**Hand-over after the customer visit: inkjet printer for microscope slides, with tray unload station**

The customer equips and services pathology laboratories. Their users now label slides by hand and mix them up. They want a benchtop inkjet printer that marks the painted end of each slide and delivers the finished slides on trays. They expect 300 a year.

**What it must do**
- Take slides 75 x 25 to 76 x 26 mm, 1.0 to 1.2 mm thick.
- Hold three kinds of slide, 150 of each, and use any kind on demand. Refilling must not need tools.
- Print text and barcodes over at least 16 x 22 mm. The print must survive alcohol and xylene baths.
- Collect at least 100 finished slides unattended, lying flat, in order and readable from above.

**Where it stands**
- On a bench 750 mm deep, leads included, using at most 600 mm of its width.
- Under a shelf 850 mm above the bench. Loading and opening for service happen there.
- Glass dust is everywhere.
- Their technicians carry it in: no single lift above 32 kg.

**Connections and safety**
- 230 V, at most 480 W, through a standard IEC C13 lead. Host link by 9-pin RS-232C. A potential-free alarm contact.
- IEC 61010-1. With the machine opened for access, nothing that can injure may run.

**Our side**
We have the usual instrument maker's shop: machining, sheet metal, welding, assembly and test. Regular suppliers cover plastics, castings, extrusions, springs, rubber, finishing, circuit boards and catalogue drives.

## Design

**Getting glass downhill**

The supply comes first. A stack of 150 slides at 1.2 mm is 180 mm tall, and I need three. I could set the stacks on a level deck and carry slides away on a belt. That saves height, but 850 mm is available, and a belt under the glass needs a drive and carries dust along. I let the slides run down a 27° chute instead. They move as long as friction stays below tan 27° = 0.51.

The magazines stand upright while their slides lie at 27°. The stack then takes 180 / cos 27° = 202 mm, so the downhill wall is 225 mm high. A receptacle is 88 mm wide, or 88 / cos 27° = 99 mm along the slope, which sets the 100 mm pitch. The magazines are folded stainless sheet with ledges at the foot, so they are filled on the bench and changed full.

A gate 1.4 mm high passes one slide of 1.2 mm and never two of 1.0 mm. A full stack of thick slides weighs 0.89 kg and presses on the lowest with about 8 N. With friction of 0.5 on both faces, pushing it out takes 8 N; I design for 10 N.

Three motors could work the three sliders. One shaft with three freewheels needs one motor, one driver and one home sensor. The driver discs are staggered by 120°. Turned one way, the leaf springs skip; turned back, one leaf catches and its lever makes the 36 mm stroke. That needs 10 N x 50 mm plus 5.6 N of return spring x 25 mm, 0.64 N·m. A 0.4 N·m stepper through a 3:1 belt is rated at 0.85 N·m there. Chute and sliders have hard-metal rods where glass rubs, and the shaft's bearings are shielded.

A small geared stepper holds a shutter in the chute. The blade rests on a rubber buffer, which takes the slide's blow off the gears.

**A wet mark must touch nothing**

The slide runs from the chute into a cradle with a sprung jaw. A belt-driven carriage takes it 52 mm to the head and 134 mm to the dryer. Moving the head across the slide instead would drag its ink hose along on every print, and the slide must travel to the dryer anyway. The moving mass is under 0.5 kg, so 10 m/s² takes 5 N; the drive is rated at 20 N. The cradle tilts 42° between the chute's slope and the print plane, and a stop pin sets the print pose.

The painted end overhangs the cradle by 24 mm. It therefore passes between the head above and the cap below, 1.5 mm clear of the cap. The head has 128 nozzles in 18 mm, and carriage travel gives the other direction. Its gap is 1.2 mm over a thin slide and 1.0 mm over a thick one. A lead-screw stepper lifts the head 10 mm for service or lowers it onto a foam lip, so the nozzles don't dry.

Ink that has only dried can dissolve again in xylene, so I use a curing ink. Air at 45 °C sets it first: the 80 W heater warms 2.6 l/s by 25 K. A 300 Ws xenon flash then cures it under a mirror reflector. A continuous lamp would burn between slides as well. The 200 W supply needs at least 1.5 s to recharge.

At each handover the slide drops 0.5 mm, from chute to cradle and from cradle to track, so its leading edge meets no step. Cradle, track and channel are aluminium, hard anodised and sealed with PTFE.

**Where a hundred slides go**

Laid out in one layer, 100 slides cover 0.2 m², or 600 x 330 mm. That would take the whole bench width. I stack ten trays of eleven at 10 mm pitch. A crank of 52 mm gives the pushing blade a stroke of 104 mm, the last 12 mm of it inside the tray, and the lift raises the stack as trays fill.

Trays and slides weigh up to 1.3 kg, and the moving lift less than 0.5 kg. That is at most 18 N against the lift's 60 N. The load sits 58 mm in front of two 8 mm rods, so with the table's own weight the moment is about 0.9 N·m. Each ball bush sees about 30 N at either end, against a rating of 274 N. A sensor finds the level of every tray but the lowest afresh, so stacking errors don't add up.

**Two boxes that part without tools**

The printer stands on four feet over three 9 mm locating bolts in 9.6 mm holes, with a floating connector between the halves. It lifts straight off: 28 kg of printer, 14 kg of station.

The station is 2 mm steel, laser cut, folded and welded. The printer has a folded steel tub with a 6 mm aluminium base plate. Eight dowels in the plate locate feeder, carrier, print unit and flash unit, two each, because these hand the glass on. Precise blocks are milled; brackets are folded sheet. At this volume neither needs a dedicated tool.

Hood and lid are different. In steel, the curved shoulder, the magazine slot and the screw wells would need many welds. Silicone moulds for cast resin last about 25 shots, so each cover would use up twelve a year. I injection mould both in PC-ABS V0, 4 mm thick, with the moulded openings arranged to draw up or down. The trays, 3,000 a year, are moulded too.

**Power, leads and an open lid**

A 240 W supply gives 24 V through fused branches, and the flash has its own supply. Motors, rails, sensors, pump, heater and hinges are bought. The steppers run from home sensors without encoders; the shutter homes on its buffer. The carrier's leads roll in a free loop of 18 mm radius, clamped at both ends.

Opening the lid releases a switch hidden under the hood's shoulder. It disables the flash supply and, through a relay and a MOSFET in series, cuts the 24 V of the printer's four stepper drivers. That leaves the shutter, the heater and the station's lift and pusher running, and the pusher lies in reach under the open lid. The two switches must therefore cut all seven steppers and the heater; this change isn't in the model yet. The branches for heater, motors and station are fused at 5, 3 and 3 A, 11 A together, so both switches must be rated for 16 A. The jaw shares the shutter's 12 V and will then spring shut. When the lid closes, the pusher homes before the lift moves, as its blade may stand in a tray; the control board has kept the count of trays. A 40 N magnet shuts the lid against 22 N of spring-back from the hinges.

**Building and reaching it**

The station is welded and coated, then gets its lift and pusher. In the printer the order is base plate, supplies, flash unit, carrier, print unit, feeder, dryer, rear panel and hood. Feeder and print unit are built on the bench. For service the lid opens 100°; the air duct swings up, and the reflector after one screw. Ink cartridge and debris tray come out through a door on the left.

**Check against the brief**

- Slide sizes: met by gate (1.4 mm for 1.2 mm), jaw (shuts on 25 mm, opens 2 mm beyond 26 mm) and trays (78.6 mm inside for 76 mm). Three kinds, 150 each, refilled without tools: met, 202 mm of stack behind a 225 mm wall.
- Print field: met, 18 mm by the slide's width, at least 25 mm, against 16 x 22 mm. Barcode quality and resistance to alcohol and xylene: to be tested.
- Output: met, 110 slides against 100, flat and in order, and readable from above once the trays are unstacked.
- Depth: met, 696 of 750 mm with the serial lead; the mains plug and its bend have 115 mm behind the inlet. Width: met in use, 534 of 600 mm over the door knob and 594 mm as the door swings; missed while the debris tray or the ink cartridge is drawn out.
- Height: met, 646 of 850 mm with full magazines, 706 mm while the highest is lifted out, 737 mm with the lid open.
- Single lift: met, 28 of 32 kg.
- Supply: 230 V met; 480 W would be 2.1 A through 3.15 A fuses. Whether the draw stays below 480 W is to be tested, as the two supplies can give 440 W before their losses. At full output they would have to be 92 % efficient, so the loads must be added up before release and, if they exceed the limit, the heater must pause while the flash recharges. At 100 V full draw would be 4.8 A, so these fuses don't suit that market.
- C13 lead, RS-232C and alarm contact: met by a C14 inlet, a 9-pole D-sub socket and a relay contact.
- Opened machine: missed as drawn. The lid switch cuts the flash and four steppers; heater, shutter, lift and pusher must be cut too before release. Then only the print head, the pump (4 W), two fans (1.5 W each) and the flap (10 N at most) stay live. How long the heater then stays hot, and the flash capacitor charged, has to be tested. IEC 61010-1 as a whole: to be tested.
- Glass dust: the feeder shaft's bearings are shielded; running on a dusty chute is to be tested.

Some weak spots stay open. Friction on a dirty chute is the largest risk; if it reaches 0.51, the chute must be steeper. Without encoders, a stalled axis shows only at the next sensor. The debris tray is drawn 280 mm out to the left, so that side must be free; if the buyer can't grant that, tray and cartridge need another way out. Xylene attacks the ABS trays, so they must stay out of the baths. Two large moulds serve only 300 machines a year; that is not costed, and must be before release.

To the buyer: with the debris tray drawn out the machine takes 789 mm of bench, 189 mm more than you allow. Can that strip on the left be kept clear while someone empties the tray or changes the ink?

design.py (build123d, millimetres) builds the pieces and their assembly, and ends with product, the parts list, where each made piece names the folder of its shop programs. Its other words: bodies: what moves as one, the first standing still; joins: how the copies of a body hold; joints: a tree, each at 0 in the pose drawn; stops: copies that meet at the end of a range; loops: pins that close a linkage; couples: gears, screws, belts and cables; followers: pushed along until they touch; springs: their two ends; cables: drawn only; order: each copy with the way it comes from, and how far; show: about six seconds of the product at work; beside: lies by the product; bends: pressed aside as the other moves; yearly: how many are made in a year; spec: the ratings, loads, sizes and flows of such a product; drives: what moves each axis; tools: tool points with their payload. Part 1 of 6:

FILE: design.py
"""Inkjet printer for microscope slides, standing on its tray unload station.

x runs from the front to the rear, y from the right side to the left. The feeder and the flash unit are drawn in the
frame SLOPE (x up the slide's path, z square to it), the carrier and the print unit in the frame PRINT.
"""
import functools
import math

from build123d import *


CUT = Mode.SUBTRACT
WORLD = Location()
UP, DOWN, REAR, FRONT, LEFT, RIGHT = (0, 0, 1), (0, 0, -1), (1, 0, 0), (-1, 0, 0), (0, 1, 0), (0, -1, 0)

# Slides, ISO 8037-1
SLIDE_L, SLIDE_W, SLIDE_T = 76, 26, 1

WALL, EDGE_R, DRAFT = 4, 7, 2.2
CORNER_R, ROOT_R = WALL / 2, WALL / 4  # inside corners between walls, and at the roots of ribs
SHUT_OFF = 3  # lean of the faces at which the mould's halves shut on each other
RIM_Z, HOOD_L, HOOD_RIGHT, HOOD_LEFT = 171, 506, -225, 199
FRONT_LEAN, REAR_LEAN = 4.8, 1
SHOULDER = (455, 347, 1760)  # crest along x, crest height, radius
SIDE_STEP = (520, 300, 2400)
SIDE_STEP_X, SIDE_STEP_Y = -45, 225
ARM_X, ARM_Y = -80, 150
SPINE = [(0, 308), (181, 385), (389, 453)]
SPINE_TOP, SPINE_LEFT, SPINE_RIGHT, SPINE_FLARE, SPINE_LEAN = 453, 75, -171, 3.6, 4
SEAM, SEAM_LEAN, SEAM_GAP = (172.5, 326), 8, 1.2
NOSE, NOSE_RIGHT, NOSE_LEFT, NOSE_LEAN = (-129, 177.5), 16, 206, 6  # the nose's right wall stands 4 clear of the stack of trays
NOSE_TOP = [(-135, 264.5), (20, 303), (190, 334)]
BAY_RIGHT, SILL_Z, SILL_END = -75, 207, 20  # the opening under the lid, and the low wall in front of it
SLOT_RIGHT, SLOT_LEFT, SLOT_X = -101, -16, (204, 490)  # the opening for chute and magazines
SILL_SCREW_AT, SILL_SEAT = (6, 186), 1.6
SILL_RECESS_Z, SILL_RECESS_X, SILL_RECESS_LEAN = SILL_Z - 19, 4.4, 4
SKIRT_Z = 222  # beside the trays the lid's front ends so high that it swings 3 clear of a stack of ten
SILL_GUARD_Y, SILL_GUARD_T = (-53, -10), 2  # the clear strip in the sill's recess; it is flat, and goes on up to the lid's front over the whole sill
DOOR_X, DOOR_TOP = (52, 282), 238
KEYPAD_X, KEYPAD_Y, KEYPAD_L, KEYPAD_W = 66, -196, 84, 36
HINGE_X, HINGE_Z, HINGE_Y, LID_OPEN = 200, 378, (-135, 30), 100
HINGE_POCKET, LEDGE = (44, 329, 2), (343, 1.2)  # in the front of the spine: width, foot and depth of the pockets round the hinges; height and depth of the ledge between them
POSTS = [(32, -130, 287), (40, 174, 287), (470, 170, 324), (474, -166, 430)]  # x, y, top
POST_WELLS, WELL_FLOOR = (18, 9, 9, 9), 3  # in which their screws lie
# The lid's catch: a pot magnet shuts on a steel keeper in the right front well. It pulls with 40 N where the hinges spring back with 22, and so sets the shut lid's height
KEEPER, KEEPER_D, KEEPER_T, MAGNET_D, MAGNET_T = Pos(*POSTS[0]) * Pos(0, 0, WELL_FLOOR), 17, 3, 16, 4.5
MAGNET_BOSS = tuple((KEEPER * Pos(0, 0, KEEPER_T + MAGNET_T)).position)
WELL_PLUG = (9.3, 2.3)  # diameter and height of the plug that shuts the left front well
BUMPER_X, BUMPER_Z = -10, 269  # on the inner face of the left arm

# Tub and base plate
SHEET = 2
TUB_X, TUB_Y, TUB_Z, TUB_TOP = (5, 502), (-211, 199), 98, 170
VENTS, VENT_X, VENT_PITCH, VENT_W, VENT_Z = 22, 227, 11.1, 3, (119, 166)
BASE_T = 6
BASE_Z = TUB_Z + SHEET + BASE_T
PRINTER_FEET = [(x, y) for x in (105, 444) for y in (-190, 178)]
LOCATING_BOLTS, BOLT_HOLE = [(410, -198), (410, 186), (70, -6)], 9.6
PLUG_AT = (69, -185)

# Station
STATION_Z, PLINTH_TOP, BOX_TOP = 18, 84, 170
PLINTH_X, PLINTH_Y = (3, 467), (-230, 200)
BOX_X, BOX_Y, BOX_REAR_TOP = (-131, 3), (-299, 200), 89
LIFT_Y, LIFT_X, LIFT_TRAVEL, LIFT_ROD_PITCH = -132, -11, 100, 90
TABLE_X, TABLE_L, TABLE_Z, TABLE_T = (-109.5, -29.5), 288, 166, 4
NOTCH_TOP, NOTCH_FOOT, NOTCH_Z = 58, 32, 147  # half widths, and the height of the finger notch

# The slide's path
PATH_ANGLE, PRINT_ANGLE = 27, 15
OUTLET = (-30, 182)
CHUTE_Y, HEAD_Y, FLASH_Y = -45, 7, 89
BED, HANDOVER = 12, 0.5  # the slide lies so far above the carrier's pivot, and steps so far down from chute to cradle and from cradle to track
PIVOT_S, PIVOT_N = 148, -BED - HANDOVER
SLOPE = Location((OUTLET[0], 0, OUTLET[1]), (0, -PATH_ANGLE, 0))
PIVOT = (SLOPE * Pos(PIVOT_S, 0, PIVOT_N)).position
PRINT = Location(PIVOT, (0, PRINT_ANGLE, 0))


# ---------------------------------------------------------------- features
def tan(degrees):
    return math.tan(math.radians(degrees))


def polar(radius, degrees, centre=(0, 0)):
    return centre[0] + radius * math.cos(math.radians(degrees)), centre[1] + radius * math.sin(math.radians(degrees))


def across(axis, at):
    """The sketch plane square to an axis, on which points are (y, z), (x, z) or (x, y)."""
    return {"x": Plane.YZ.offset(at), "y": Plane.XZ.offset(-at), "z": Plane.XY.offset(at)}[axis]


WAY = {"x": REAR, "y": LEFT, "z": UP}


def prism(axis, points, start, end, mode=Mode.ADD):
    """An outline, extruded along an axis. A third number at a corner is its radius."""
    with BuildSketch(across(axis, start)) as sketch:
        Polygon(*[p[:2] for p in points], align=None)
        for corner in (p for p in points if len(p) > 2 and p[2]):
            fillet(sketch.vertices().sort_by_distance((*corner[:2], 0))[0], corner[2])
    return extrude(sketch.sketch, end - start, dir=WAY[axis], mode=mode)


def rect(a0, a1, b0, b1, r=0):
    return [(a0, b0, r), (a1, b0, r), (a1, b1, r), (a0, b1, r)]


def slab(x0, x1, y0, y1, z0, z1, mode=Mode.ADD):
    with Locations(((x0 + x1) / 2, (y0 + y1) / 2, (z0 + z1) / 2)):
        return Box(abs(x1 - x0), abs(y1 - y0), abs(z1 - z0), mode=mode)


def rods(axis, centres, d, start, end, mode=Mode.ADD):
    with BuildSketch(across(axis, start)) as sketch:
        with Locations(*centres):
            Circle(d / 2)
    return extrude(sketch.sketch, end - start, dir=WAY[axis], mode=mode)


def holes(axis, centres, d, start, end):
    rods(axis, centres, d, start, end, CUT)


def slots(axis, centres, length, width, start, end, angle=0):
    with BuildSketch(across(axis, start)) as sketch:
        with Locations(*centres):
            SlotOverall(length, width, rotation=angle)
    extrude(sketch.sketch, end - start, dir=WAY[axis], mode=CUT)


def turned(points, mode=Mode.ADD):
    """A profile of (radius, z), revolved about z."""
    with BuildSketch(Plane.XZ) as sketch:
        Polygon(*points, align=None)
    return revolve(sketch.sketch, Axis.Z, mode=mode)


def drafted(x0, x1, y0, y1, z0, z1, draft, r=0, mode=Mode.ADD):
    """A block that has these sizes at z0 and narrows toward z1 by the draft."""
    with BuildSketch(Plane.XY.offset(z0)) as sketch:
        with Locations(((x0 + x1) / 2, (y0 + y1) / 2)):
            RectangleRounded(x1 - x0, y1 - y0, r) if r else Rectangle(x1 - x0, y1 - y0)
    face = sketch.sketch.face()
    return add(Solid.extrude_taper(face if z1 > z0 else -face, (0, 0, z1 - z0), draft), mode=mode)


def peg(x, y, z0, z1, d, draft, mode=Mode.ADD):
    """A round boss or pocket of diameter d at z0, which narrows toward z1 by the draft."""
    with Locations(Plane((x, y, z0), z_dir=UP if z1 > z0 else DOWN)):
        return Cone(d / 2, d / 2 - abs(z1 - z0) * tan(draft), abs(z1 - z0), align=(Align.CENTER, Align.CENTER, Align.MIN), mode=mode)


def bend(start, end, leg_a, leg_b, t, r=None):
    """Rounds the square outer corner from start to end, between two legs of sheet, to a bend of inner radius r (t if not given)."""
    # where two bends meet, the corner keeps a relief gap
    start, end, a, b = Vector(start), Vector(end), Vector(leg_a).normalized(), Vector(leg_b).normalized()
    outer = (r or t) + t
    plane = Plane(start, x_dir=a, z_dir=a.cross(b))
    with BuildSketch(plane) as corner:
        Rectangle(outer, outer, align=Align.MIN)
    with BuildSketch(plane) as arc:
        with Locations((outer, outer)):
            Circle(outer)
            Circle(outer - t, mode=CUT)
        Rectangle(outer, outer, align=Align.MIN, mode=Mode.INTERSECT)
    extrude(corner.sketch, (end - start).length, dir=(end - start).normalized(), mode=CUT)
    extrude(arc.sketch, (end - start).length, dir=(end - start).normalized())


def folded(axis, points, t, start, end, r=None):
    """Sheet folded along a line of points and extruded along an axis; it lies to the left of the line."""
    line, r = [Vector(p) for p in points], r or t
    ways = [(b - a).normalized() for a, b in zip(line, line[1:])]
    lefts = [Vector(-w.Y, w.X) for w in ways]
    near, far = [(line[0].X, line[0].Y)], [tuple(line[0] + lefts[0] * t)[:2]]
    for k, point in enumerate(line[1:-1]):
        turns_left = ways[k].cross(ways[k + 1]).Z > 0
        mitre = point + (lefts[k] + lefts[k + 1]) * (t / (1 + lefts[k].dot(lefts[k + 1])))
        near.append((point.X, point.Y, r + t if turns_left else r))
        far.append((mitre.X, mitre.Y, r if turns_left else r + t))
    return prism(axis, near + [(line[-1].X, line[-1].Y), tuple(line[-1] + lefts[-1] * t)[:2]] + far[::-1], start, end)


def facing(point, way, x_dir=None):
    """A place whose z points along way."""
    return Location(Plane(point, x_dir=x_dir or (LEFT if abs(way[0]) > 0.9 else REAR), z_dir=way))


def grid(a, b):
    return [(p, q) for p in a for q in b]


def about(centre, pitch):
    return centre - pitch / 2, centre + pitch / 2


def in_slope(x, z):
    """A point of the side view as (x, z) of the frame SLOPE."""
    point = (SLOPE.inverse() * Pos(x, 0, z)).position
    return point.X, point.Z


def from_frame(frame, x, z):
    """A point of a tilted frame as (x, z) of the side view."""
    point = (frame * Pos(x, 0, z)).position
    return point.X, point.Z


# ---------------------------------------------------------------- standard parts
PITCH = {2: 0.4, 2.5: 0.45, 3: 0.5, 4: 0.7, 5: 0.5, 6: 1, 8: 1.25}  # M5 is the sensors' fine thread
CLEARANCE = {2: 2.4, 2.5: 2.9, 3: 3.4, 4: 4.5, 6: 6.6, 8: 9}
CAP, BUTTON, SUNK, GRUB = "ISO4762", "ISO7380", "ISO10642", "ISO4026"
HEADS = {(CAP, 2): (3.8, 2, 1.5), (CAP, 2.5): (4.5, 2.5, 2), (CAP, 3): (5.5, 3, 2.5), (CAP, 4): (7, 4, 3), (BUTTON, 3): (5.7, 1.65, 2),
         (BUTTON, 4): (7.6, 2.2, 2.5), (SUNK, 3): (6.72, 1.86, 2), (SUNK, 4): (8.96, 2.48, 2.5),
         (GRUB, 3): (3, 0, 1.5), (GRUB, 4): (4, 0, 2)}  # diameter, height, key
CLINCH = {3: (4.2, 6.3, 1.5)}  # self-clinching nuts: hole, body, height
LOW = (Align.CENTER, Align.CENTER, Align.MIN)
HIGH = (Align.CENTER, Align.CENTER, Align.MAX)


def spots(axis, at, centres, side, frame=WORLD):
    """Places on a plane square to an axis; their z points to that side (+1 or -1) of it."""
    points = [{"x": (at, a, b), "y": (a, at, b), "z": (a, b, at)}[axis] for a, b in centres]
    return [frame * facing(point, tuple(side * v for v in WAY[axis])) for point in points]


def each(places, piece):
    return [place * piece for place in places]


def hexagon(across_flats, z0, z1, mode=Mode.ADD):
    with BuildSketch(Plane.XY.offset(z0)) as sketch:
        RegularPolygon(across_flats / 2, 6, major_radius=False)
    extrude(sketch.sketch, z1 - z0, mode=mode)


@functools.cache
def make_screw(kind, d, length):
    head, high, key = HEADS[kind, d]
    shank = [(0, -length), (0.38 * d, -length), (d / 2, 0.12 * d - length)]
    top = {CAP: [(d / 2, 0), (head / 2, 0), (head / 2, 0.9 * high), (0.45 * head, high), (0, high)],
           BUTTON: [(d / 2, 0), (head / 2, 0), (head / 2, 0.15 * high), (0.42 * head, 0.6 * high), (0.26 * head, high), (0, high)],
           SUNK: [(d / 2, -high), (head / 2, 0), (0, 0)], GRUB: [(d / 2, 0), (0, 0)]}[kind]
    with BuildPart() as screw:
        turned(shank + top)
        hexagon(key, top[-1][1] - 0.35 * d, top[-1][1], CUT)
    return screw.part


SCREWS = {}


class Screws:
    """A set of like screws. grip is the thickness that they pass before their thread bites."""

    def __init__(self, name, kind, d, length, grip, places):
        self.name, self.kind, self.d, self.length, self.grip, self.places = name, kind, d, length, grip, places
        SCREWS[name] = self

    def copies(self):
        return each(self.places, make_screw(self.kind, self.d, self.length))

    def seen_from(self, frame, depth=0):
        return Locations(*[frame.inverse() * place * Pos(0, 0, -depth) for place in self.places])

    def clear(self, frame=WORLD, counterbore=0):
        """Cuts their clearance holes in a piece that is placed at frame."""
        head, high, _ = HEADS[self.kind, self.d]
        with self.seen_from(frame):
            Cylinder(CLEARANCE[self.d] / 2, self.grip, align=HIGH, mode=CUT)
            if self.kind == SUNK:
                Cone(head / 2 - high + 0.05, head / 2 + 0.05, high, align=HIGH, mode=CUT)
            if counterbore:
                Cylinder(math.ceil(head + 0.4) / 2, counterbore, align=LOW, mode=CUT)

    def tap(self, frame=WORLD, through=0):
        """Cuts their tapped holes: blind, or through that thickness."""
        with self.seen_from(frame, self.grip):
            thread(self.d, through or self.length - self.grip + 1, blind=not through)

    def clinch(self, sheet, frame=WORLD):
        """Cuts the holes for their clinch nuts in sheet of that thickness."""
        with self.seen_from(frame, self.grip):
            Cylinder(CLINCH[self.d][0] / 2, sheet, align=HIGH, mode=CUT)

    def behind(self, sheet):
        """The places of their nuts on the far face of that sheet."""
        return [place * facing((0, 0, -self.grip - sheet), DOWN) for place in self.places]


def thread(d, depth, blind=False):
    """A tapped hole, down from the current places; a blind one is drilled three pitches deeper."""
    Cylinder(d / 2, depth, align=HIGH, mode=CUT)
    if blind:
        Cylinder((d - PITCH[d]) / 2, depth + 3 * PITCH[d], align=HIGH, mode=CUT)


def threaded(places, d, depth, frame=WORLD, blind=False):
    with Locations(*[frame.inverse() * place for place in places]):
        thread(d, depth, blind)


def female(d, *runs):
    return [{"male": False, "d": d, "pitch": PITCH[d], "from": list(a), "to": list(b)} for a, b in runs]


def male(d, start, end):
    return [{"male": True, "d": d, "pitch": PITCH[d], "from": list(start), "to": list(end)}]


def make_pin(d, length):
    """A dowel or a ground rod with lead-in chamfers, from z = 0."""
    lead = min(0.1 * d, 0.5)
    with BuildPart() as pin:
        turned([(0, 0), (d / 2 - lead, 0), (d / 2, lead), (d / 2, length - lead), (d / 2 - lead, length), (0, length)])
    return pin.part


def make_sleeve(bore, outer, length):
    with BuildPart() as sleeve:
        turned([(bore / 2, 0), (outer / 2, 0), (outer / 2, length), (bore / 2, length)])
    return sleeve.part


def make_insert():
    with BuildPart() as insert:
        turned([(2, 0), (2.5, 0), (2.5, -8), (2, -8)])
    return insert.part


def make_outer_ring():
    """Bearing 688, with its shields set back."""
    with BuildPart() as ring:
        turned([(5.5, 0.2), (7, 0.2), (7, 0), (7.7, 0), (8, 0.3), (8, 4.7), (7.7, 5), (7, 5), (7, 4.8), (5.5, 4.8)])
    return ring.part


def make_spring(outer, wire, length):
    return make_sleeve(outer - 2 * wire, outer, length)


def make_nut(d, across_flats, high):
    with BuildPart() as nut:
        hexagon(across_flats, 0, high)
        holes("z", [(0, 0)], d, 0, high)
    return nut.part


def make_clinch_nut(d):
    shank, body, high = CLINCH[d]
    with BuildPart() as nut:
        turned([(d / 2, -0.9), (shank / 2, -0.9), (shank / 2, 0), (body / 2, 0), (body / 2, high), (d / 2, high)])
    return nut.part


def make_stud(length):
    """Self-clinching stud M4, flush with the far face of its sheet at z = 0."""
    with BuildPart() as stud:
        turned([(0, 0), (2, 0), (2, length - 0.5), (1.5, length), (0, length)])
    return stud.part


GROMMET_HOLE = 16


def make_grommet(bore=12, hole=GROMMET_HOLE, rim=21, sheet=SHEET):
    with BuildPart() as grommet:
        turned([(bore / 2, 1.5), (rim / 2, 1.5), (rim / 2, 0), (hole / 2, 0), (hole / 2, -sheet), (rim / 2, -sheet), (rim / 2, -sheet - 1.5), (bore / 2, -sheet - 1.5)])
    return grommet.part


BUFFER_D, BUFFER_H = 8, 7


def make_buffer():
    with BuildPart() as buffer:
        turned([(0, -STUD_L), (1.5, -STUD_L), (1.5, 0), (BUFFER_D / 2, 0), (BUFFER_D / 2, BUFFER_H - 0.5), (BUFFER_D / 2 - 0.5, BUFFER_H), (0, BUFFER_H)])
    return buffer.part


LEAD_PITCH, LEAD_HEIGHT, CABLE_CLAMP_L, CABLE_CLAMP_EAR = 4.5, 2.5, 12, 11


def make_cable_clamp():
    """For up to four leads side by side, which run along y; one screw through its ear shuts it."""
    ends = about(0, CABLE_CLAMP_L)
    with BuildPart() as clamp:
        prism("y", rect(-7.5, CABLE_CLAMP_EAR + 4, 0, 2 * LEAD_HEIGHT, 0.5), *ends)
        slab(-6.2, 6.2, *ends, *about(LEAD_HEIGHT, 3), CUT)
        holes("z", [(CABLE_CLAMP_EAR, 0)], CLEARANCE[3], 0, 2 * LEAD_HEIGHT)
    return clamp.part


def make_e_clip(groove, outer, thick):
    with BuildPart() as clip:
        rods("z", [(0, 0)], outer, 0, thick)
        holes("z", [(0, 0)], groove, 0, thick)
        prism("z", [(0, -0.42 * groove), (outer, -0.6 * groove), (outer, 0.6 * groove), (0, 0.42 * groove)], 0, thick, CUT)
    return clip.part


STUD_L = 5


def make_standoff(length):
    """Hexagon standoff M3: its stud points down from z = 0."""
    with BuildPart() as standoff:
        hexagon(5.5, 0, length)
        rods("z", [(0, 0)], 3, -STUD_L, 0)
        holes("z", [(0, 0)], 3, length - 6, length)
    return standoff.part


def standoff(length):
    return {"bought": f"hexagon standoff M3 x {length}, male and female", "material": "brass", "finish": "brass", "grams": round(0.2 * length + 0.3, 1),
            "threads": male(3, (0, 0, 0), (0, 0, -STUD_L)) + female(3, ((0, 0, length), (0, 0, length - 6)))}


SENSOR_L = 22


def make_sensor():
    """Threaded sensor M5 x 0.5; its face is at z = 0 and looks up."""
    with BuildPart() as sensor:
        turned([(0, 0), (2.1, 0), (2.5, -0.4), (2.5, 3 - SENSOR_L), (1.7, 3 - SENSOR_L), (1.7, -SENSOR_L), (0, -SENSOR_L)])
    return sensor.part


def lock_nut(place, depth):
    """A sensor's lock nut, whose upper face lies so far behind the sensor's."""
    return place * Pos(0, 0, -depth - 2.5)


def sensor(kind, volts=24):
    return {"bought": f"{kind} M5 x 0.5, {volts} V", "material": "stainless steel 303", "finish": "steel", "grams": 4, "threads": male(5, (0, 0, 0), (0, 0, 3 - SENSOR_L))}


# Steppers: side, length, pitch of the screws, their thread and its depth, shaft, shaft length
NEMA17, LONG17, NEMA14 = (42.3, 34, 31, 3, 4.5, 5, 24), (42.3, 40, 31, 3, 4.5, 5, 24), (35, 34, 26, 3, 4, 5, 22)
LIFT_MOTOR, HEAD_MOTOR = (42.3, 26, 31, 3, 4.5, 8, 120), (28, 32, 23, 2.5, 3, 5, 48)
PILOT = 22


def motor_holes(motor, centre=(0, 0)):
    return grid(about(centre[0], motor[2]), about(centre[1], motor[2]))


def on_motor(place, motor, grip):
    return [place * Pos(x, y, grip) for x, y in motor_holes(motor)]


@functools.cache
def make_stepper(motor):
    """The flange lies on z = 0, the case below it, the socket at -y."""
    side, length, _, screw, deep, shaft, _ = motor
    with BuildPart() as case:
        Box(side, side, length, align=HIGH)
        chamfer(case.edges().filter_by(Axis.Z), side / 10)
        with BuildSketch(Plane.XY.offset(-7)):  # the stator stack between the two end caps
            Rectangle(side + 2, side + 2)
            RectangleRounded(side - 0.8, side - 0.8, side / 4, mode=CUT)
        extrude(amount=14 - length, mode=CUT)
        rods("z", [(0, 0)], PILOT, 0, 2)
        slab(-6, 6, -side / 2 - 4, -side / 2, 1 - length, 6 - length)
        holes("z", [(0, 0)], shaft + 0.1, -12, 2)
        holes("z", motor_holes(motor), screw, -deep, 0)
    return case.part


def make_stepper_shaft(motor, flat=True):
    shaft, length = motor[5:]
    with BuildPart() as rotor:
        turned([(0, -11.9), (shaft / 2, -11.9), (shaft / 2, length - 0.3), (shaft / 2 - 0.3, length), (0, length)])
        if flat:
            slab(shaft / 2 - 0.5, shaft, -shaft, shaft, 6, length, CUT)
    return rotor.part


def stepper(name, motor, grams):
    return {"bought": name, "material": "laminated steel", "finish": "black paint", "grams": grams,
            "threads": female(motor[3], *[((x, y, 0), (x, y, -motor[4])) for x, y in motor_holes(motor)])}


def make_lead_nut(screw, flange, thick, barrel, length, circle, tap):
    with BuildPart() as nut:
        rods("z", [(0, 0)], flange, 0, thick)
        rods("z", [(0, 0)], barrel, 0, length)
        holes("z", [(0, 0)], screw, 0, length)
        holes("z", grid([0], about(0, circle)), tap, 0, thick)
    return nut.part


# Miniature rails: width, height, pitch of the holes, counterbore depth; carriage width, length, top, hole pitch along and across
RAIL9, RAIL12 = (9, 6.5, 20, 3.5, 20, 28.9, 10, 10, 15), (12, 8, 25, 4.5, 27, 34.7, 13, 15, 20)


def rail_holes(rail, length):
    count = int((length - 10) // rail[2]) + 1
    return [((k - (count - 1) / 2) * rail[2], 0) for k in range(count)]


def on_rail(place, rail, length):
    return [place * Pos(x, y, rail[1] - rail[3]) for x, y in rail_holes(rail, length)]


def carriage_holes(rail):
    return grid(about(0, rail[7]), about(0, rail[8]))


def on_carriage(place, rail, grip):
    return [place * Pos(x, y, rail[6] + grip) for x, y in carriage_holes(rail)]


def rail_section(rail, play=0.0):
    half, high = rail[0] / 2 + play, rail[1] + play
    side = [(half, 0), (half, high - 3), (half - 0.8, high - 2.2), (half, high - 1.4), (half, high)]
    return side + [(-y, z) for y, z in side[::-1]]


@functools.cache
def make_rail(rail, length):
    """It runs along x, with its underside on z = 0."""
    with BuildPart() as part:
        prism("x", rail_section(rail), -length / 2, length / 2)
        holes("z", rail_holes(rail, length), 3.5, 0, rail[1])
        holes("z", rail_holes(rail, length), 6, rail[1] - rail[3], rail[1])
    return part.part


@functools.cache
def make_carriage(rail):
    width, length, top = rail[4:7]
    with BuildPart() as part:
        slab(5 - length / 2, length / 2 - 5, -width / 2, width / 2, top / 5, top)
        slab(-length / 2, length / 2, 0.3 - width / 2, width / 2 - 0.3, top / 5, top - 0.4)
        prism("x", rail_section(rail, 0.04), -length / 2, length / 2, CUT)
        holes("z", carriage_holes(rail), 3, top - 3.5, top)
    return part.part


def rail_entries(rail, length):
    name = f"profile rail and carriage miniature {rail[0]}, standard, {length} long"
    common = {"bought": name, "material": "bearing steel", "finish": "ground steel"}
    return ({**common, "grams": round(length * rail[0] * rail[1] * 0.0066)},
            {**common, "grams": 16 if rail is RAIL9 else 34, "threads": female(3, *[((x, y, rail[6]), (x, y, rail[6] - 3.5)) for x, y in carriage_holes(rail)])})


# Toothed belts of 2 mm pitch
BELT_W, BELT_LAND, BELT_BACK, BELT_TOOTH, PULLEY_L, BELT_MIDDLE = 6, 0.254, 0.376, 0.7, 16, 11.5


def pitch_radius(teeth):
    return teeth / math.pi


def pulley_teeth(teeth, flange):
    tip = pitch_radius(teeth) - BELT_LAND
    with BuildSketch(Plane.XY.offset(8)) as rim:
        Circle(tip)
        with PolarLocations(tip, teeth):
            Polygon((0.3, 0.7), (-0.75, 0.45), (-0.75, -0.45), (0.3, -0.7), align=None, mode=CUT)
    extrude(rim.sketch, 7)
    rods("z", [(0, 0)], flange, 7, 8)
    rods("z", [(0, 0)], flange, 15, PULLEY_L)


@functools.cache
def make_pulley(teeth, bore, hub, flange):
    """The hub's end lies on z = 0; the set screw points along x."""
    with BuildPart() as pulley:
        rods("z", [(0, 0)], hub, 0, 7)
        pulley_teeth(teeth, flange)
        holes("z", [(0, 0)], bore, 0, PULLEY_L)
        holes("x", [(0, 3.5)], 3, 0, hub)
    return pulley.part


def pulley(teeth, bore, hub, grams):
    return {"bought": f"timing pulley GT2, {teeth} teeth, 6 mm belt, bore {bore}", "material": "aluminium 6061", "finish": "aluminium", "grams": grams,
            "threads": female(3, ((bore / 2, 0, 3.5), (hub / 2, 0, 3.5)))}


def make_belt(teeth_a, teeth_b, centres):
    """An endless belt round pulleys at the origin and at x = centres; the teeth that lie in the pulleys are not drawn."""
    ra, rb = pitch_radius(teeth_a), pitch_radius(teeth_b)
    angle = 90 - math.degrees(math.asin((ra - rb) / centres))

    def loop(out):
        a, b = polar(ra + out, angle), polar(rb + out, angle, (centres, 0))
        return a, b, (b[0], -b[1]), (a[0], -a[1])

    with BuildPart() as belt:
        with BuildSketch(Plane.XY.offset(-BELT_W / 2)):
            for out, mode in ((BELT_BACK, Mode.ADD), (-BELT_LAND, CUT)):
                a, b, c, d = loop(out)
                with BuildLine():
                    Line(a, b)
                    ThreePointArc(b, (centres + rb + out, 0), c)
                    Line(c, d)
                    ThreePointArc(d, (-ra - out, 0), a)
                make_face(mode=mode)
            a, b, c, d = (Vector(p) for p in loop(-BELT_LAND))
            for start, end in ((a, b), (c, d)):
                way = (end - start).normalized()
                steps = range(6, int((end - start).length) - 4, 2)
                with Locations(*[Location(start + way * k, math.degrees(math.atan2(way.Y, way.X))) for k in steps]):
                    Polygon((-0.68, 0.1), (-0.3, -BELT_TOOTH), (0.3, -BELT_TOOTH), (0.68, 0.1), align=None)
        extrude(amount=BELT_W)
    return belt.part


FAN, FAN_PITCH, FAN_T = 40, 32, 10


@functools.cache
def make_fan():
    with BuildPart() as fan:
        prism("z", rect(-FAN / 2, FAN / 2, -FAN / 2, FAN / 2, 3), 0, FAN_T)
        holes("z", [(0, 0)], FAN - 2, 0, FAN_T)
        holes("z", grid(about(0, FAN_PITCH), about(0, FAN_PITCH)), 3.4, 0, FAN_T)
        rods("z", [(0, 0)], 20, 0, FAN_T - 1)
        slab(-19.5, 19.5, -1, 1, 0, 1.5)
        slab(-1, 1, -19.5, 19.5, 0, 1.5)
        with Locations(*[Rot(0, 0, k * 360 / 7) * Location((13.5, 0, 5.5), (35, 0, 0)) for k in range(7)]):
            Box(8.5, 8, 0.8)
    return fan.part


POST_D = 12


def make_post(length):
    """Round bar, tapped M4 at both ends."""
    with BuildPart() as post:
        rods("z", [(0, 0)], POST_D, 0, length)
        threaded([Pos(0, 0, length), facing((0, 0, 0), DOWN)], 4, 11, blind=True)
    return post.part


def make_board(length, width):
    with BuildPart() as board:
        prism("z", rect(0, length, 0, width), 0, 1.6)
        holes("z", board_holes(length, width), 3.2, 0, 1.6)
    return board.part


def board_holes(length, width):
    middles = grid([length / 2], (5, width - 5)) + grid((5, length - 5), [width / 2]) if length > 150 else []
    return grid((5, length - 5), (5, width - 5)) + middles


def socket_row(start, step, *names):
    return {name: (start[0] + k * step[0], start[1] + k * step[1]) for k, name in enumerate(names)}


# ---------------------------------------------------------------- covers
def crest(arc, x):
    return arc[1] - arc[2] + math.sqrt(arc[2] ** 2 - (x - arc[0]) ** 2)


def under(arc, inset, mode=Mode.INTERSECT):
    """All that lies under one of the long arcs of the side view."""
    with BuildSketch(across("y", -300)) as sketch:
        with BuildLine():
            top = [(x, crest((arc[0], arc[1] - inset, arc[2] - inset), x)) for x in (-160, 200, 560)]
            ThreePointArc(*top)
            Polyline(top[2], (560, 100), (-160, 100), top[0])
        make_face()
    extrude(sketch.sketch, 600, dir=LEFT, mode=mode)


def leaning(x0, x1, y0, y1, inset, front=FRONT_LEAN, foot=RIM_Z - 10, top=480):
    """A block that has these sizes at the rim, with the covers' draft on the left and right sides and separate leans at the front and rear."""
    low, high = foot - RIM_Z, top - RIM_Z
    x0, x1, y0, y1 = x0 + inset, x1 - inset, y0 + inset, y1 - inset
    prism("y", [(x0 + low * tan(front), foot), (x1 - low * tan(REAR_LEAN), foot), (x1 - high * tan(REAR_LEAN), top), (x0 + high * tan(front), top)], -300, 300)
    prism("x", [(y0 + low * tan(DRAFT), foot), (y1 - low * tan(DRAFT), foot), (y1 - high * tan(DRAFT), top), (y0 + high * tan(DRAFT), top)], -300, 600, Mode.INTERSECT)


def soften(body, inset):
    """Rounds every sharp edge but those of the foot."""
    foot = body.part.bounding_box().min.Z
    sharp = []
    for edge in body.edges():
        sides = [f for f in body.faces() if any(edge.is_same(e) for e in f.edges())]
        if edge.bounding_box().max.Z > foot + 1 and sides[0].normal_at(edge @ 0.5).dot(sides[1].normal_at(edge @ 0.5)) < 0.95:
            sharp.append(edge)
    fillet(sharp, EDGE_R - inset)


def blend(body, radius):
    """Rounds the hollow creases in which its faces meet."""
    normals = {}
    for face in body.faces():
        for edge in face.edges():
            normals.setdefault(edge, []).append(face.normal_at(edge @ 0.5))
    sharp = {edge: (sides[0] - sides[1]).normalized() for edge, sides in normals.items() if sides[0].dot(sides[-1]) < 0.95}
    fillet([edge for edge, aside in sharp.items() if body.part.is_inside(edge @ 0.5 + aside * 0.05)], radius)


@functools.cache
def hood_block(inset):
    with BuildPart() as body:
        leaning(0, HOOD_L, HOOD_RIGHT, HOOD_LEFT, inset)
        under(SHOULDER, inset)
        soften(body, inset)
    return body.part


@functools.cache
def hood_arm(inset):
    with BuildPart() as body:
        leaning(ARM_X, 60, ARM_Y, HOOD_LEFT - 2, inset)
        under(SHOULDER, inset + 3)
        soften(body, inset)
    return body.part


@functools.cache
def hood_step(inset):
    with BuildPart() as body:
        leaning(SIDE_STEP_X, HOOD_L - 2, 168, SIDE_STEP_Y, inset)
        under(SIDE_STEP, inset)
        soften(body, inset)
    return body.part


@functools.cache
def spine_block(inset):
    """The raised spine, from the lid's front to the rear; the seam parts it into lid and hood."""
    with BuildPart() as body:
        leaning(0, HOOD_L + 30, -260, SPINE_LEFT + 6, inset, foot=RIM_Z)
        with BuildSketch(across("y", -300)) as side:
            with BuildLine():
                slope = ThreePointArc(*[(x, z - inset * 1.06) for x, z in SPINE[:2]], (SPINE[2][0], SPINE_TOP - inset))
                Polyline(slope @ 1, (560, SPINE_TOP - inset), (560, 100), (0, 100), slope @ 0)
            make_face()
            fillet(side.vertices().sort_by_distance((*SPINE[2], 0))[0], 220 - inset)
        extrude(side.sketch, 600, dir=LEFT, mode=Mode.INTERSECT)
        split(bisect_by=Plane((0, SPINE_RIGHT + inset, 300), z_dir=(tan(SPINE_FLARE), 1, -tan(SPINE_LEAN))))
        split(bisect_by=Plane((HOOD_L - 3.5 - inset, 0, SHOULDER[1] - EDGE_R), z_dir=(-1, 0, -tan(SPINE_LEAN))))
        soften(body, inset)
    return body.part


@functools.cache
def nose_block(inset):
    with BuildPart() as body:
        leaning(NOSE[0] - 0.5, 220, NOSE_RIGHT, NOSE_LEFT, inset, front=NOSE_LEAN)
        with BuildSketch(across("y", -300)) as side:
            with BuildLine():
                top = ThreePointArc(*[(x, z - inset * 1.02) for x, z in NOSE_TOP])
                Polyline(top @ 1, (NOSE_TOP[2][0], 100), (NOSE_TOP[0][0], 100), top @ 0)
            make_face()
        extrude(side.sketch, 600, dir=LEFT, mode=Mode.INTERSECT)
        soften(body, inset)
    return body.part


def seam(shift):
    """The plane between lid and hood; its normal points to the rear."""
    return Plane((SEAM[0] + shift, 0, SEAM[1]), z_dir=(1, 0, -tan(SEAM_LEAN)))


def keypad_place():
    slope = math.degrees(math.asin((SHOULDER[0] - KEYPAD_X) / SHOULDER[2]))
    return Location((KEYPAD_X, KEYPAD_Y, crest(SHOULDER, KEYPAD_X)), (0, -slope, 0)) * Pos(0, 0, -1.6)


HINGE_BOSSES = [(x, y, 380) for y in HINGE_Y for x in (218, 232)]  # in the hood
LID_BOSSES = [(x, y, 351) for y in HINGE_Y for x in (134, 148)]
DOOR_HINGE_X = (92, 242)
# The safety switch lies behind the print stand and under the hood's shoulder, out of a finger's reach; a tongue under the lid presses it
SWITCH_AT, SWITCH_BODY, SWITCH_HOLES, SWITCH_HINGE = (38, 273.4), (27.8, 15.9, 10.3), [(-11.1, 5.15), (11.1, -5.15)], (-11.5, 8.2)  # size V3
SWITCH_LEVER_L, SWITCH_LEVER_TOP = 25, 0.9
SWITCH_FREE, SWITCH_SHUT = 20, 7  # slope of its lever: the shut lid presses the tip 5.5, which is 3 past the switching point and 3 short of the bottom
STRIKER_X, STRIKER_Y = (44, 56), -78
STRIKER_Z = polar(SWITCH_LEVER_TOP, SWITCH_SHUT + 90, polar(SWITCH_LEVER_L, SWITCH_SHUT, SWITCH_HINGE))[1] + SWITCH_AT[1]


def insert_bosses(bosses, top, ribs):
    """Bosses under the spine's roof for M4 heat-set inserts, cored up to the roof, between two ribs over that range of x; as seen from the mould's core."""
    slope = Edge.make_three_point_arc(*SPINE)
    for y in (side for middle in sorted({boss[1] for boss in bosses}) for side in about(middle, 9.4)):
        drafted(*ribs, y - 1, y + 1, bosses[0][2] + 1, top, -0.5, mode=CUT)
    for x, y, foot in bosses:
        roof = slope.arc_center.Y + math.sqrt((slope.radius - WALL) ** 2 - (x - slope.arc_center.X) ** 2)
        peg(x, y, foot, top, 9, -0.5, CUT)
        rods("z", [(x, y)], 5, foot - 1, foot + 8)
        peg(x, y, foot + 8, roof, 4.8, 1)


@functools.cache
def hood_outside():
    """The hood as a solid, with what the mould's upper half cuts into it."""
    with BuildPart() as spine:
        add(spine_block(0))
        split(bisect_by=seam(0))
        split(bisect_by=Plane.XY.offset(300))
        slab(SHOULDER[0], 600, -300, 300, 290, SHOULDER[1] - EDGE_R, CUT)
    with BuildPart() as hood:
        add([hood_block(0), hood_arm(0), hood_step(0), spine.part])
        blend(hood, CORNER_R)
        split(bisect_by=Plane.XY.offset(RIM_Z))
        # the opening under the lid, down to the sill; left of the sill the wall is open to the rim
        drafted(-20, SEAM[0] - 6, BAY_RIGHT, ARM_Y - 1, SILL_Z, 345, -1, mode=CUT)
        drafted(-20, 30, SILL_END, ARM_Y - 2, RIM_Z - 1, SILL_Z + 1, -1, mode=CUT)
        drafted(STRIKER_X[0] - 14, STRIKER_X[1] + 2, STRIKER_Y - 2.5, BAY_RIGHT + 2, STRIKER_Z, 345, -1, mode=CUT)  # passes the lid's tongue, and no finger
        drafted(-20, SILL_RECESS_X, BAY_RIGHT + 2, -4, SILL_RECESS_Z, SILL_Z + 1, -SILL_RECESS_LEAN, mode=CUT)  # recess in the sill
        drafted(-20, SILL_SEAT, *about(SILL_SCREW_AT[0], 9), SILL_SCREW_AT[1] - 5, SILL_Z + 1, -0.5, mode=CUT)  # seat of the sill's screw
        drafted(-12, 3.6, SILL_END - 5, SILL_END - 1.2, RIM_Z, SILL_Z - 1, 1)  # light baffle
        drafted(-24, -10, SILL_END - 4.8, SILL_END - 1.4, RIM_Z, RIM_Z + 11, 1)
        # the slot for chute and magazines, and its notch in the front of the spine
        drafted(*SLOT_X, SLOT_RIGHT, SLOT_LEFT, 370, 470, -1, 4, CUT)
        drafted(SEAM[0] - 1, SLOT_X[0] + 20, -65, SLOT_LEFT - 4, 327, 470, -1, mode=CUT)
        (wide, foot, deep), (ledge, shallow) = HINGE_POCKET, LEDGE
        for ys, z, depth in (*[(about(y, wide), foot, deep) for y in HINGE_Y], (HINGE_Y, ledge, shallow)):
            drafted(SEAM[0] - 10, SEAM[0] + (z - SEAM[1]) * tan(SEAM_LEAN) + depth, *ys, z, 380, -5, mode=CUT)
        # keypad recess, with a slot for its tail
        with BuildSketch(Plane(keypad_place())):
            RectangleRounded(KEYPAD_L + 1, KEYPAD_W + 1, 5)
        extrude(amount=4, taper=-16, mode=CUT)
        drafted(KEYPAD_X + 26, KEYPAD_X + 32, KEYPAD_Y - 8, KEYPAD_Y + 8, 300, 320, -SHUT_OFF, mode=CUT)
        for (x, y, top), well in zip(POSTS, POST_WELLS):
            peg(x, y, top + WELL_FLOOR, 470, well, -1, CUT)
            peg(x, y, top - 1, top + WELL_FLOOR + 1, 4.5, -1, CUT)
    return hood.part


def inner_wall():
    """The inner wall of the left arm hangs from the shoulder on a rounded root."""
    with BuildPart() as wall:
        slab(0, SEAM[0], ARM_Y, ARM_Y + 7, 270, 345)
        under(SHOULDER, WALL - 0.05, CUT)
        drafted(2, SEAM[0] - 8, ARM_Y + 2.2, ARM_Y + 4.8, 266, 340, -0.6)
        fillet(wall.edges(Select.NEW).sort_by(SortBy.LENGTH)[-2:], ROOT_R)
    return wall.part


@functools.cache
def hood_room():
    """What the mould's lower half takes out of the hood."""
    with BuildPart() as spine:
        add(spine_block(WALL))
        split(bisect_by=seam(WALL))
        split(bisect_by=Plane.XY.offset(300))
        fillet([edge for edge in spine.faces().filter_by(seam(WALL))[0].edges() if edge.center().Z > 301], CORNER_R)
        slab(SHOULDER[0], 600, -300, 300, 290, SHOULDER[1] - EDGE_R, CUT)
    with BuildPart() as room:
        add([hood_block(WALL), hood_arm(WALL), hood_step(WALL), spine.part])
        blend(room, CORNER_R + WALL)
        for (x, y, top), well in zip(POSTS, POST_WELLS):
            peg(x, y, top, 460, well + 6, -1, CUT)
        insert_bosses(HINGE_BOSSES, 420, (211, 262))
        # inner wall of the left arm, and the rib under the spine's front
        add(inner_wall(), mode=CUT)
        drafted(SEAM[0] - 3.2, SEAM[0] - 0.6, BAY_RIGHT, 60, 309, 330, -1, mode=CUT)
        drafted(2, SILL_RECESS_X + 3.2, BAY_RIGHT - 2, -3.2, SILL_RECESS_Z - 3, 270, -SHUT_OFF, mode=CUT)  # the wall behind the sill's recess, which runs out beside the opening
        # notches that are open to the rim: flash unit, cartridge door, rear panel; and those for the hinge arms
        drafted(-69, 23, ARM_Y - 6, ARM_Y + 17, RIM_Z - 10, 258, SHUT_OFF, mode=Mode.ADD)
        drafted(*DOOR_X, 210, 240, RIM_Z - 10, DOOR_TOP, 1, mode=Mode.ADD)
        drafted(490, 520, -187, 177, RIM_Z - 10, 262, SHUT_OFF, mode=Mode.ADD)
        drafted(TUB_X[0] - 0.35, 12, *about(SILL_SCREW_AT[0], 17), RIM_Z - 10, SILL_SCREW_AT[1] + 8, 0.5)  # the tub's tab lies against this flat
        for y in HINGE_Y:
            drafted(SEAM[0] - 2, SEAM[0] + 20, y - 9, y + 9, 300, 383, 1, mode=Mode.ADD)
    return room.part


def make_hood():
    with BuildPart() as hood:
        add(hood_outside())
        add(hood_room(), mode=CUT)
        holes("x", [SILL_SCREW_AT], CLEARANCE[3], 0, TUB_X[0] + 1)
    return hood.part


def lid_block(inset):
    with BuildPart() as body:
        add([spine_block(inset), nose_block(inset)])
        split(bisect_by=Plane.XY.offset(RIM_Z + 1))
        blend(body, CORNER_R + inset)
    return body.part


@functools.cache
def lid_outside():
    with BuildPart() as lid:
        add(lid_block(0))
        split(bisect_by=Plane((SEAM[0] + 20, 0, SEAM[1]), z_dir=(1, 0, tan(1))), keep=Keep.BOTTOM)
        split(bisect_by=Plane.XY.offset(NOSE[1]))
    return lid.part


@functools.cache
def lid_room():
    with BuildPart() as shoulder:
        drafted(-10, 220, -240, BAY_RIGHT + 3.5, 150, 400, 1)
        under(SHOULDER, -0.8)
    with BuildPart() as step:
        drafted(SIDE_STEP_X - 5, 220, 190, 240, 150, 400, 1)
        under(SIDE_STEP, -0.8)
    with BuildPart() as behind:
        slab(100, 260, -260, 260, 150, 450)
        split(bisect_by=seam(-SEAM_GAP))
    with BuildPart() as room:
        add([lid_block(WALL), shoulder.part, step.part, behind.part])
        drafted(-27, 30, BAY_RIGHT - 5, SILL_END + WALL, 150, SILL_Z + 1, 1)  # for the sill and its baffle, right through the nose's wall
        drafted(-5, 30, BAY_RIGHT - 5, NOSE_RIGHT + 0.5, 150, SKIRT_Z, 1)
        insert_bosses(LID_BOSSES, 400, (100, 168))
        insert_bosses([MAGNET_BOSS], 340, (12, MAGNET_BOSS[0] + 5))
        drafted(*STRIKER_X, *about(STRIKER_Y, 2), STRIKER_Z, 350, -0.5, mode=CUT)
    return room.part


def make_lid():
    with BuildPart() as lid:
        add(lid_outside())
        add(lid_room(), mode=CUT)
    return lid.part


SILL_GUARD = Location((SILL_RECESS_X, 0, SILL_RECESS_Z), (0, SILL_RECESS_LEAN, 0))


def make_sill_guard():
    (y0, y1), (right, left), sill, top = SILL_GUARD_Y, (BAY_RIGHT + 1.5, NOSE_RIGHT - 2), SILL_Z + 0.5 - SILL_RECESS_Z, SKIRT_Z - 1 - SILL_RECESS_Z
    with BuildPart() as guard:
        prism("x", [(y0, 0.3, 1), (y1, 0.3, 1), (y1, sill, 1), (left, sill, 1), (left, top, 2), (right, top, 2), (right, sill, 1), (y0, sill, 1)], -SILL_GUARD_T, 0)
    return guard.part


def make_keeper():
    with BuildPart() as keeper:
        rods("z", [(0, 0)], KEEPER_D, 0, KEEPER_T)
        KEEPER_SCREW.clear(KEEPER)
    return keeper.part


MAGNET_STUD_L = 7


def make_pot_magnet():
    """Its stud points down from z = 0."""
    with BuildPart() as magnet:
        turned([(0, -MAGNET_STUD_L), (2, -MAGNET_STUD_L), (2, 0), (MAGNET_D / 2 - 0.5, 0), (MAGNET_D / 2, 0.5), (MAGNET_D / 2, MAGNET_T), (0, MAGNET_T)])
    return magnet.part


# ---------------------------------------------------------------- unload station
BEND = 2 * SHEET  # outer radius of the bends in steel sheet
FLOOR_Z = STATION_Z + SHEET
FOOT_BAR_W, FOOT_BAR_T, FOOT_BAR_L = 50, 8, PLINTH_Y[1] - PLINTH_Y[0] - 2 * SHEET
FOOT_BAR_Y, FOOT_PITCH = sum(PLINTH_Y) / 2, 392
FOOT_BARS = [Pos(395, FOOT_BAR_Y, STATION_Z), Pos(-102, FOOT_BAR_Y, FLOOR_Z)]
STATION_FEET = grid((395, -102), about(FOOT_BAR_Y, FOOT_PITCH))
TRAY_X, TRAY_W, TRAY_PITCH, TRAY_WALL = sum(TABLE_X) / 2, 83, 10, 2
RUNNER_PITCH, RUNNER_W, RUNNER_H, RUNNER_RAMP, TRAY_NOTCH = 52, 1.4, 3, 8, (26, 14)

WELL_X = about(TRAY_X, TRAY_W + 1)  # between the rails
RAIL_X, RAIL_TOP, RAIL_START = (-121, WELL_X[0]), 176, -276
RAIL_BEVEL, RAIL_BEVEL_END = 2, -16  # it leads the trays in, and runs out before the rail's horn
END_BAR_X, END_BAR_Y, END_BAR_T = (RAIL_X[0], -16.5), (-290, -276.5), 8
END_BAR_BEVELS = (1, 2)  # of its inner edges, for trays that rise from below and that are set in from above
# The slide's nose lands on the channel's floor, runs up the ramp and is stopped by a foam pad; its tail drops in front of the rear fence.
# It then lies on two ledges, over a trough in which the blade's tongue runs.
PARTITION_Y, CHANNEL_X, CHANNEL_Y = 14, (-116.5, -31), (13, BOX_Y[1])
CHANNEL_Z, CHANNEL_FLOOR, CHANNEL_TOP, CHANNEL_RAMP, LEDGE_X = 158, 163.5, 166, (-100, -88), -50
FENCE_X, FENCE_TOPS, FUNNEL_Y, LANE_W = (-108.5, -32.5), (170, 173.5), (26, 70), 36  # the two fences' faces are a slide's length apart
RECESS_X, LANDING_T = CHANNEL_X[0] - 0.5, 4  # the face of the front rail beside the channel, and the pad on it
# Half a turn of the crank takes each slide 12 mm into the tray. The stroke ends sooner, and the tray is full, when the row's far end comes within 5 mm of the tray sensor:
# that is with the eleventh slide, whether the slides are 25 or 26 wide.
PUSHER_Y, CRANK_X, CRANK_Y, CRANK_R, CRANK_SWING = 104, -68, 107, 52, 180
YOKE_Y, YOKE_T, PUSHER_RAIL_X, PUSHER_RAIL_L = CRANK_Y + CRANK_R, 5, -54, 140
WEB_X, WEB_Y, BLADE_Z, BLADE_T = (-43, -36), about(YOKE_Y, 26), CHANNEL_TOP + 0.5, 3  # the web rises through a slot in the channel and carries the blade
TONGUE_X, TONGUE_Z = about(TRAY_X, 35), CHANNEL_FLOOR + 0.8  # it reaches 1.7 below the slide, in the channel and between the tray's runners
PUSHER_RAIL = facing((PUSHER_RAIL_X, CRANK_Y, CHANNEL_Z), DOWN, LEFT)
PUSHER_CARRIAGE = PUSHER_RAIL * Pos(CRANK_R, 0, 0)
PUSHER_TOP = CHANNEL_Z - RAIL9[6]
PUSHER_POSTS = grid((-103, -76), about(CRANK_Y, 132))
PUSHER_PLATE_Z = CHANNEL_Z - 40
PUSHER_MOTOR = facing((CRANK_X, CRANK_Y, PUSHER_PLATE_Z - 3), UP, RIGHT)
CRANK = PUSHER_MOTOR * Pos(0, 0, LONG17[6] - 8)
LIFT_BRIDGE_Z, LIFT_NUT_Z, LIFT_ARM_Z = 47, 151, TABLE_Z - TABLE_T
LIFT_PLACE = facing((LIFT_X, LIFT_Y, LIFT_BRIDGE_Z), UP, RIGHT)
LIFT_RODS = grid([LIFT_X], about(LIFT_Y, LIFT_ROD_PITCH))
LIFT_NUT = (8, 22, 3.5, 10.2, 15, 16, 3)
LIFT_ROD_L, BUSH, BUSH_SEAT = 144, (8, 15, 24), 15.03
TABLE_Y = about(LIFT_Y, TABLE_L)
STATION_BOARD, STATION_BOARD_SIZE = Pos(-76, 50, STATION_Z + 10), (66, 110)
STATION_SOCKETS = {"link": (33, 8), "lift motor": (17, 20), "pusher motor": (17, 92), "pusher home": (50, 92),
                   **socket_row((50, 10), (0, 10), "tray level", "lift top", "lift bottom", "tray sensor")}
STATION_BOARD_POSTS = [STATION_BOARD * Pos(x, y, -10) for x, y in board_holes(*STATION_BOARD_SIZE)]
LIFT_SENSORS = spots("y", TABLE_Y[1] + 1.2, [(-95, z) for z in (148, 148 - LIFT_TRAVEL)], -1)
# A tray is filled with its runners level with the channel's ledges, and may stand 0.7 lower or 1.1 higher.
# The lift finds that height for each tray anew, from the floor of the tray below it, whose edge passes this sensor
LEVEL_SENSOR = facing((-84, PARTITION_Y, 150), RIGHT)
# It looks at the first slide's edge through a notch in the tray's end wall and floor, from 2.5 behind the end bar's face, and is set in its slots
TRAY_SENSOR, TRAY_SENSOR_SIZE, TRAY_SENSOR_PITCH = Pos(TRAY_X, -286, BOX_TOP - SHEET), (20, 14, 4), 13
RAIL_PIN = (-116, -250)
PUSHER_SENSOR = CRANK * Pos(-35, 0, -1)
GROMMETS = [facing((BOX_X[1], 100, 42), REAR), facing((-50, PARTITION_Y + SHEET, 32), LEFT)]
PLUG_L, PLUG_W, PLUG_MIDDLE = 38, 18, 92
PLUG_HOLES = grid(about(PLUG_AT[0], 30), [PLUG_AT[1]])
BOLT, BOLT_THREAD = [(0, 0), (9, 0), (9, 2.5), (8.5, 3), (4.5, 3), (4.5, 19), (3, 23), (0, 23)], 10

BOLT_SCREWS = Screws("Locating bolt screw", CAP, 4, 10, SHEET, spots("z", PLINTH_TOP - SHEET, LOCATING_BOLTS, -1))
SOCKET_SCREWS = Screws("Station socket screw", BUTTON, 3, 8, SHEET, spots("z", PLINTH_TOP - SHEET, PLUG_HOLES, -1))
COVER_SCREWS = Screws("Box cover screw", BUTTON, 3, 6, SHEET, spots("x", BOX_X[1], grid((-284, 2), (96, 155))[:3], 1))
REAR_RAIL_SCREWS = Screws("Rear rail screw", BUTTON, 3, 6, SHEET, spots("z", BOX_TOP, grid([-8], (-154, -62, 4)), 1))
FRONT_RAIL_SCREWS = Screws("Front rail screw", BUTTON, 3, 10, SHEET, spots("x", BOX_X[0], grid((-228, -36, 160), [157]), -1))
END_BAR_SCREWS = Screws("End bar screw", SUNK, 3, 12, END_BAR_T, spots("z", BOX_TOP + END_BAR_T, grid((-100, -36), [-284]), 1))
CHANNEL_SCREWS = Screws("Channel screw", SUNK, 3, 10, CHANNEL_FLOOR - CHANNEL_Z, spots("z", CHANNEL_FLOOR, grid((-82, -57), (27, 187)), 1))
TRAY_SENSOR_SCREWS = Screws("Tray sensor screw", BUTTON, 3, 10, TRAY_SENSOR_SIZE[2] + SHEET,
                            [TRAY_SENSOR * facing((x, 0, -TRAY_SENSOR_SIZE[2]), DOWN) for x in about(0, TRAY_SENSOR_PITCH)])
LIFT_MOTOR_SCREWS = Screws("Lift motor screw", BUTTON, 3, 6, 3, on_motor(LIFT_PLACE, LIFT_MOTOR, 3))
LIFT_ROD_SCREWS = Screws("Lift rod screw", BUTTON, 4, 12, SHEET + 3, spots("z", STATION_Z, LIFT_RODS, -1))
LIFT_NUT_SCREWS = Screws("Lift nut screw", BUTTON, 3, 10, 7, spots("z", LIFT_ARM_Z - 0.5, grid([LIFT_X], about(LIFT_Y, LIFT_NUT[5])), 1))
TABLE_SCREWS = Screws("Table screw", SUNK, 3, 10, TABLE_T, spots("z", TABLE_Z, grid([-63], about(LIFT_Y, 60)), 1))
PUSHER_RAIL_SCREWS = Screws("Pusher rail screw", CAP, 3, 8, 3, on_rail(PUSHER_RAIL, RAIL9, PUSHER_RAIL_L))
PUSHER_SCREWS = Screws("Pusher screw", BUTTON, 3, 8, YOKE_T, on_carriage(PUSHER_CARRIAGE, RAIL9, YOKE_T))
BLADE_SCREWS = Screws("Blade screw", SUNK, 3, 10, BLADE_T, spots("z", BLADE_Z + BLADE_T, grid([sum(WEB_X) / 2], about(YOKE_Y, 16)), 1))
PUSHER_MOTOR_SCREWS = Screws("Pusher motor screw", BUTTON, 3, 6, 3, on_motor(PUSHER_MOTOR, LONG17, 3))
PUSHER_PLATE_SCREWS = Screws("Pusher plate screw", CAP, 3, 8, 3, spots("z", PUSHER_PLATE_Z - 3, PUSHER_POSTS, -1))
CRANK_SCREW = Screws("Crank set screw", GRUB, 3, 6, 0, [CRANK * facing((8, 0, 4), REAR)])
STATION_BOARD_SCREWS = Screws("Station board screw", BUTTON, 3, 6, 1.6, [p * Pos(0, 0, 11.6) for p in STATION_BOARD_POSTS])


def make_plinth():
    """Its side walls and its front flange are welded to the box over their whole length."""
    (x0, x1), (y0, y1), top = PLINTH_X, PLINTH_Y, PLINTH_TOP
    with BuildPart() as plinth:
        slab(x0 + BEND, x1 - BEND, y0, y1, top - SHEET, top)
        slab(x0, x1, y0 + BEND + 1, y1 - BEND - 1, top - SHEET, top)
        for y, inward in ((y0, 1), (y1, -1)):
            prism("y", [(x0, STATION_Z), (x1, STATION_Z), (x1, top - BEND - 1), (x1 - BEND, top - BEND - 1), (x1 - BEND, top), (x0 + BEND, top),
                        (x0 + BEND, top - BEND - 1), (x0, top - BEND - 1)], y, y + inward * SHEET)
            bend((x0 + BEND, y, top), (x1 - BEND, y, top), (0, inward, 0), DOWN, SHEET)
        for x, inward, foot in ((x0, 1, 60), (x1, -1, STATION_Z)):
            slab(x, x + inward * SHEET, y0 + BEND + 1, y1 - BEND - 1, foot, top)
            bend((x, y0 + BEND + 1, top), (x, y1 - BEND - 1, top), (inward, 0, 0), DOWN, SHEET)
        slab(PLUG_AT[0] - 10, PLUG_AT[0] + 10, PLUG_AT[1] - 6, PLUG_AT[1] + 6, top - SHEET, top, CUT)
        BOLT_SCREWS.clear()
        SOCKET_SCREWS.clear()
    return plinth.part


def make_foot_bar():
    with BuildPart() as bar:
        Box(FOOT_BAR_W, FOOT_BAR_L, FOOT_BAR_T, align=LOW)
        holes("z", grid([0], about(0, FOOT_PITCH)), 8, 0, FOOT_BAR_T)  # M8
        holes("z", [(x - FOOT_BARS[0].position.X, y - FOOT_BAR_Y) for x, y in LOCATING_BOLTS[:2]], 9, 0, FOOT_BAR_T)  # for the driver
    return bar.part


def make_levelling_foot():
    with BuildPart() as foot:
        turned([(0, 0), (17, 0), (19, 2), (19, 7), (17.5, 9), (6, 10.5), (4, 10.5), (4, 30), (0, 30)])
    return foot.part


def make_locating_bolt():
    with BuildPart() as bolt:
        turned(BOLT)
        threaded([facing((0, 0, 0), DOWN)], 4, BOLT_THREAD, blind=True)
    return bolt.part
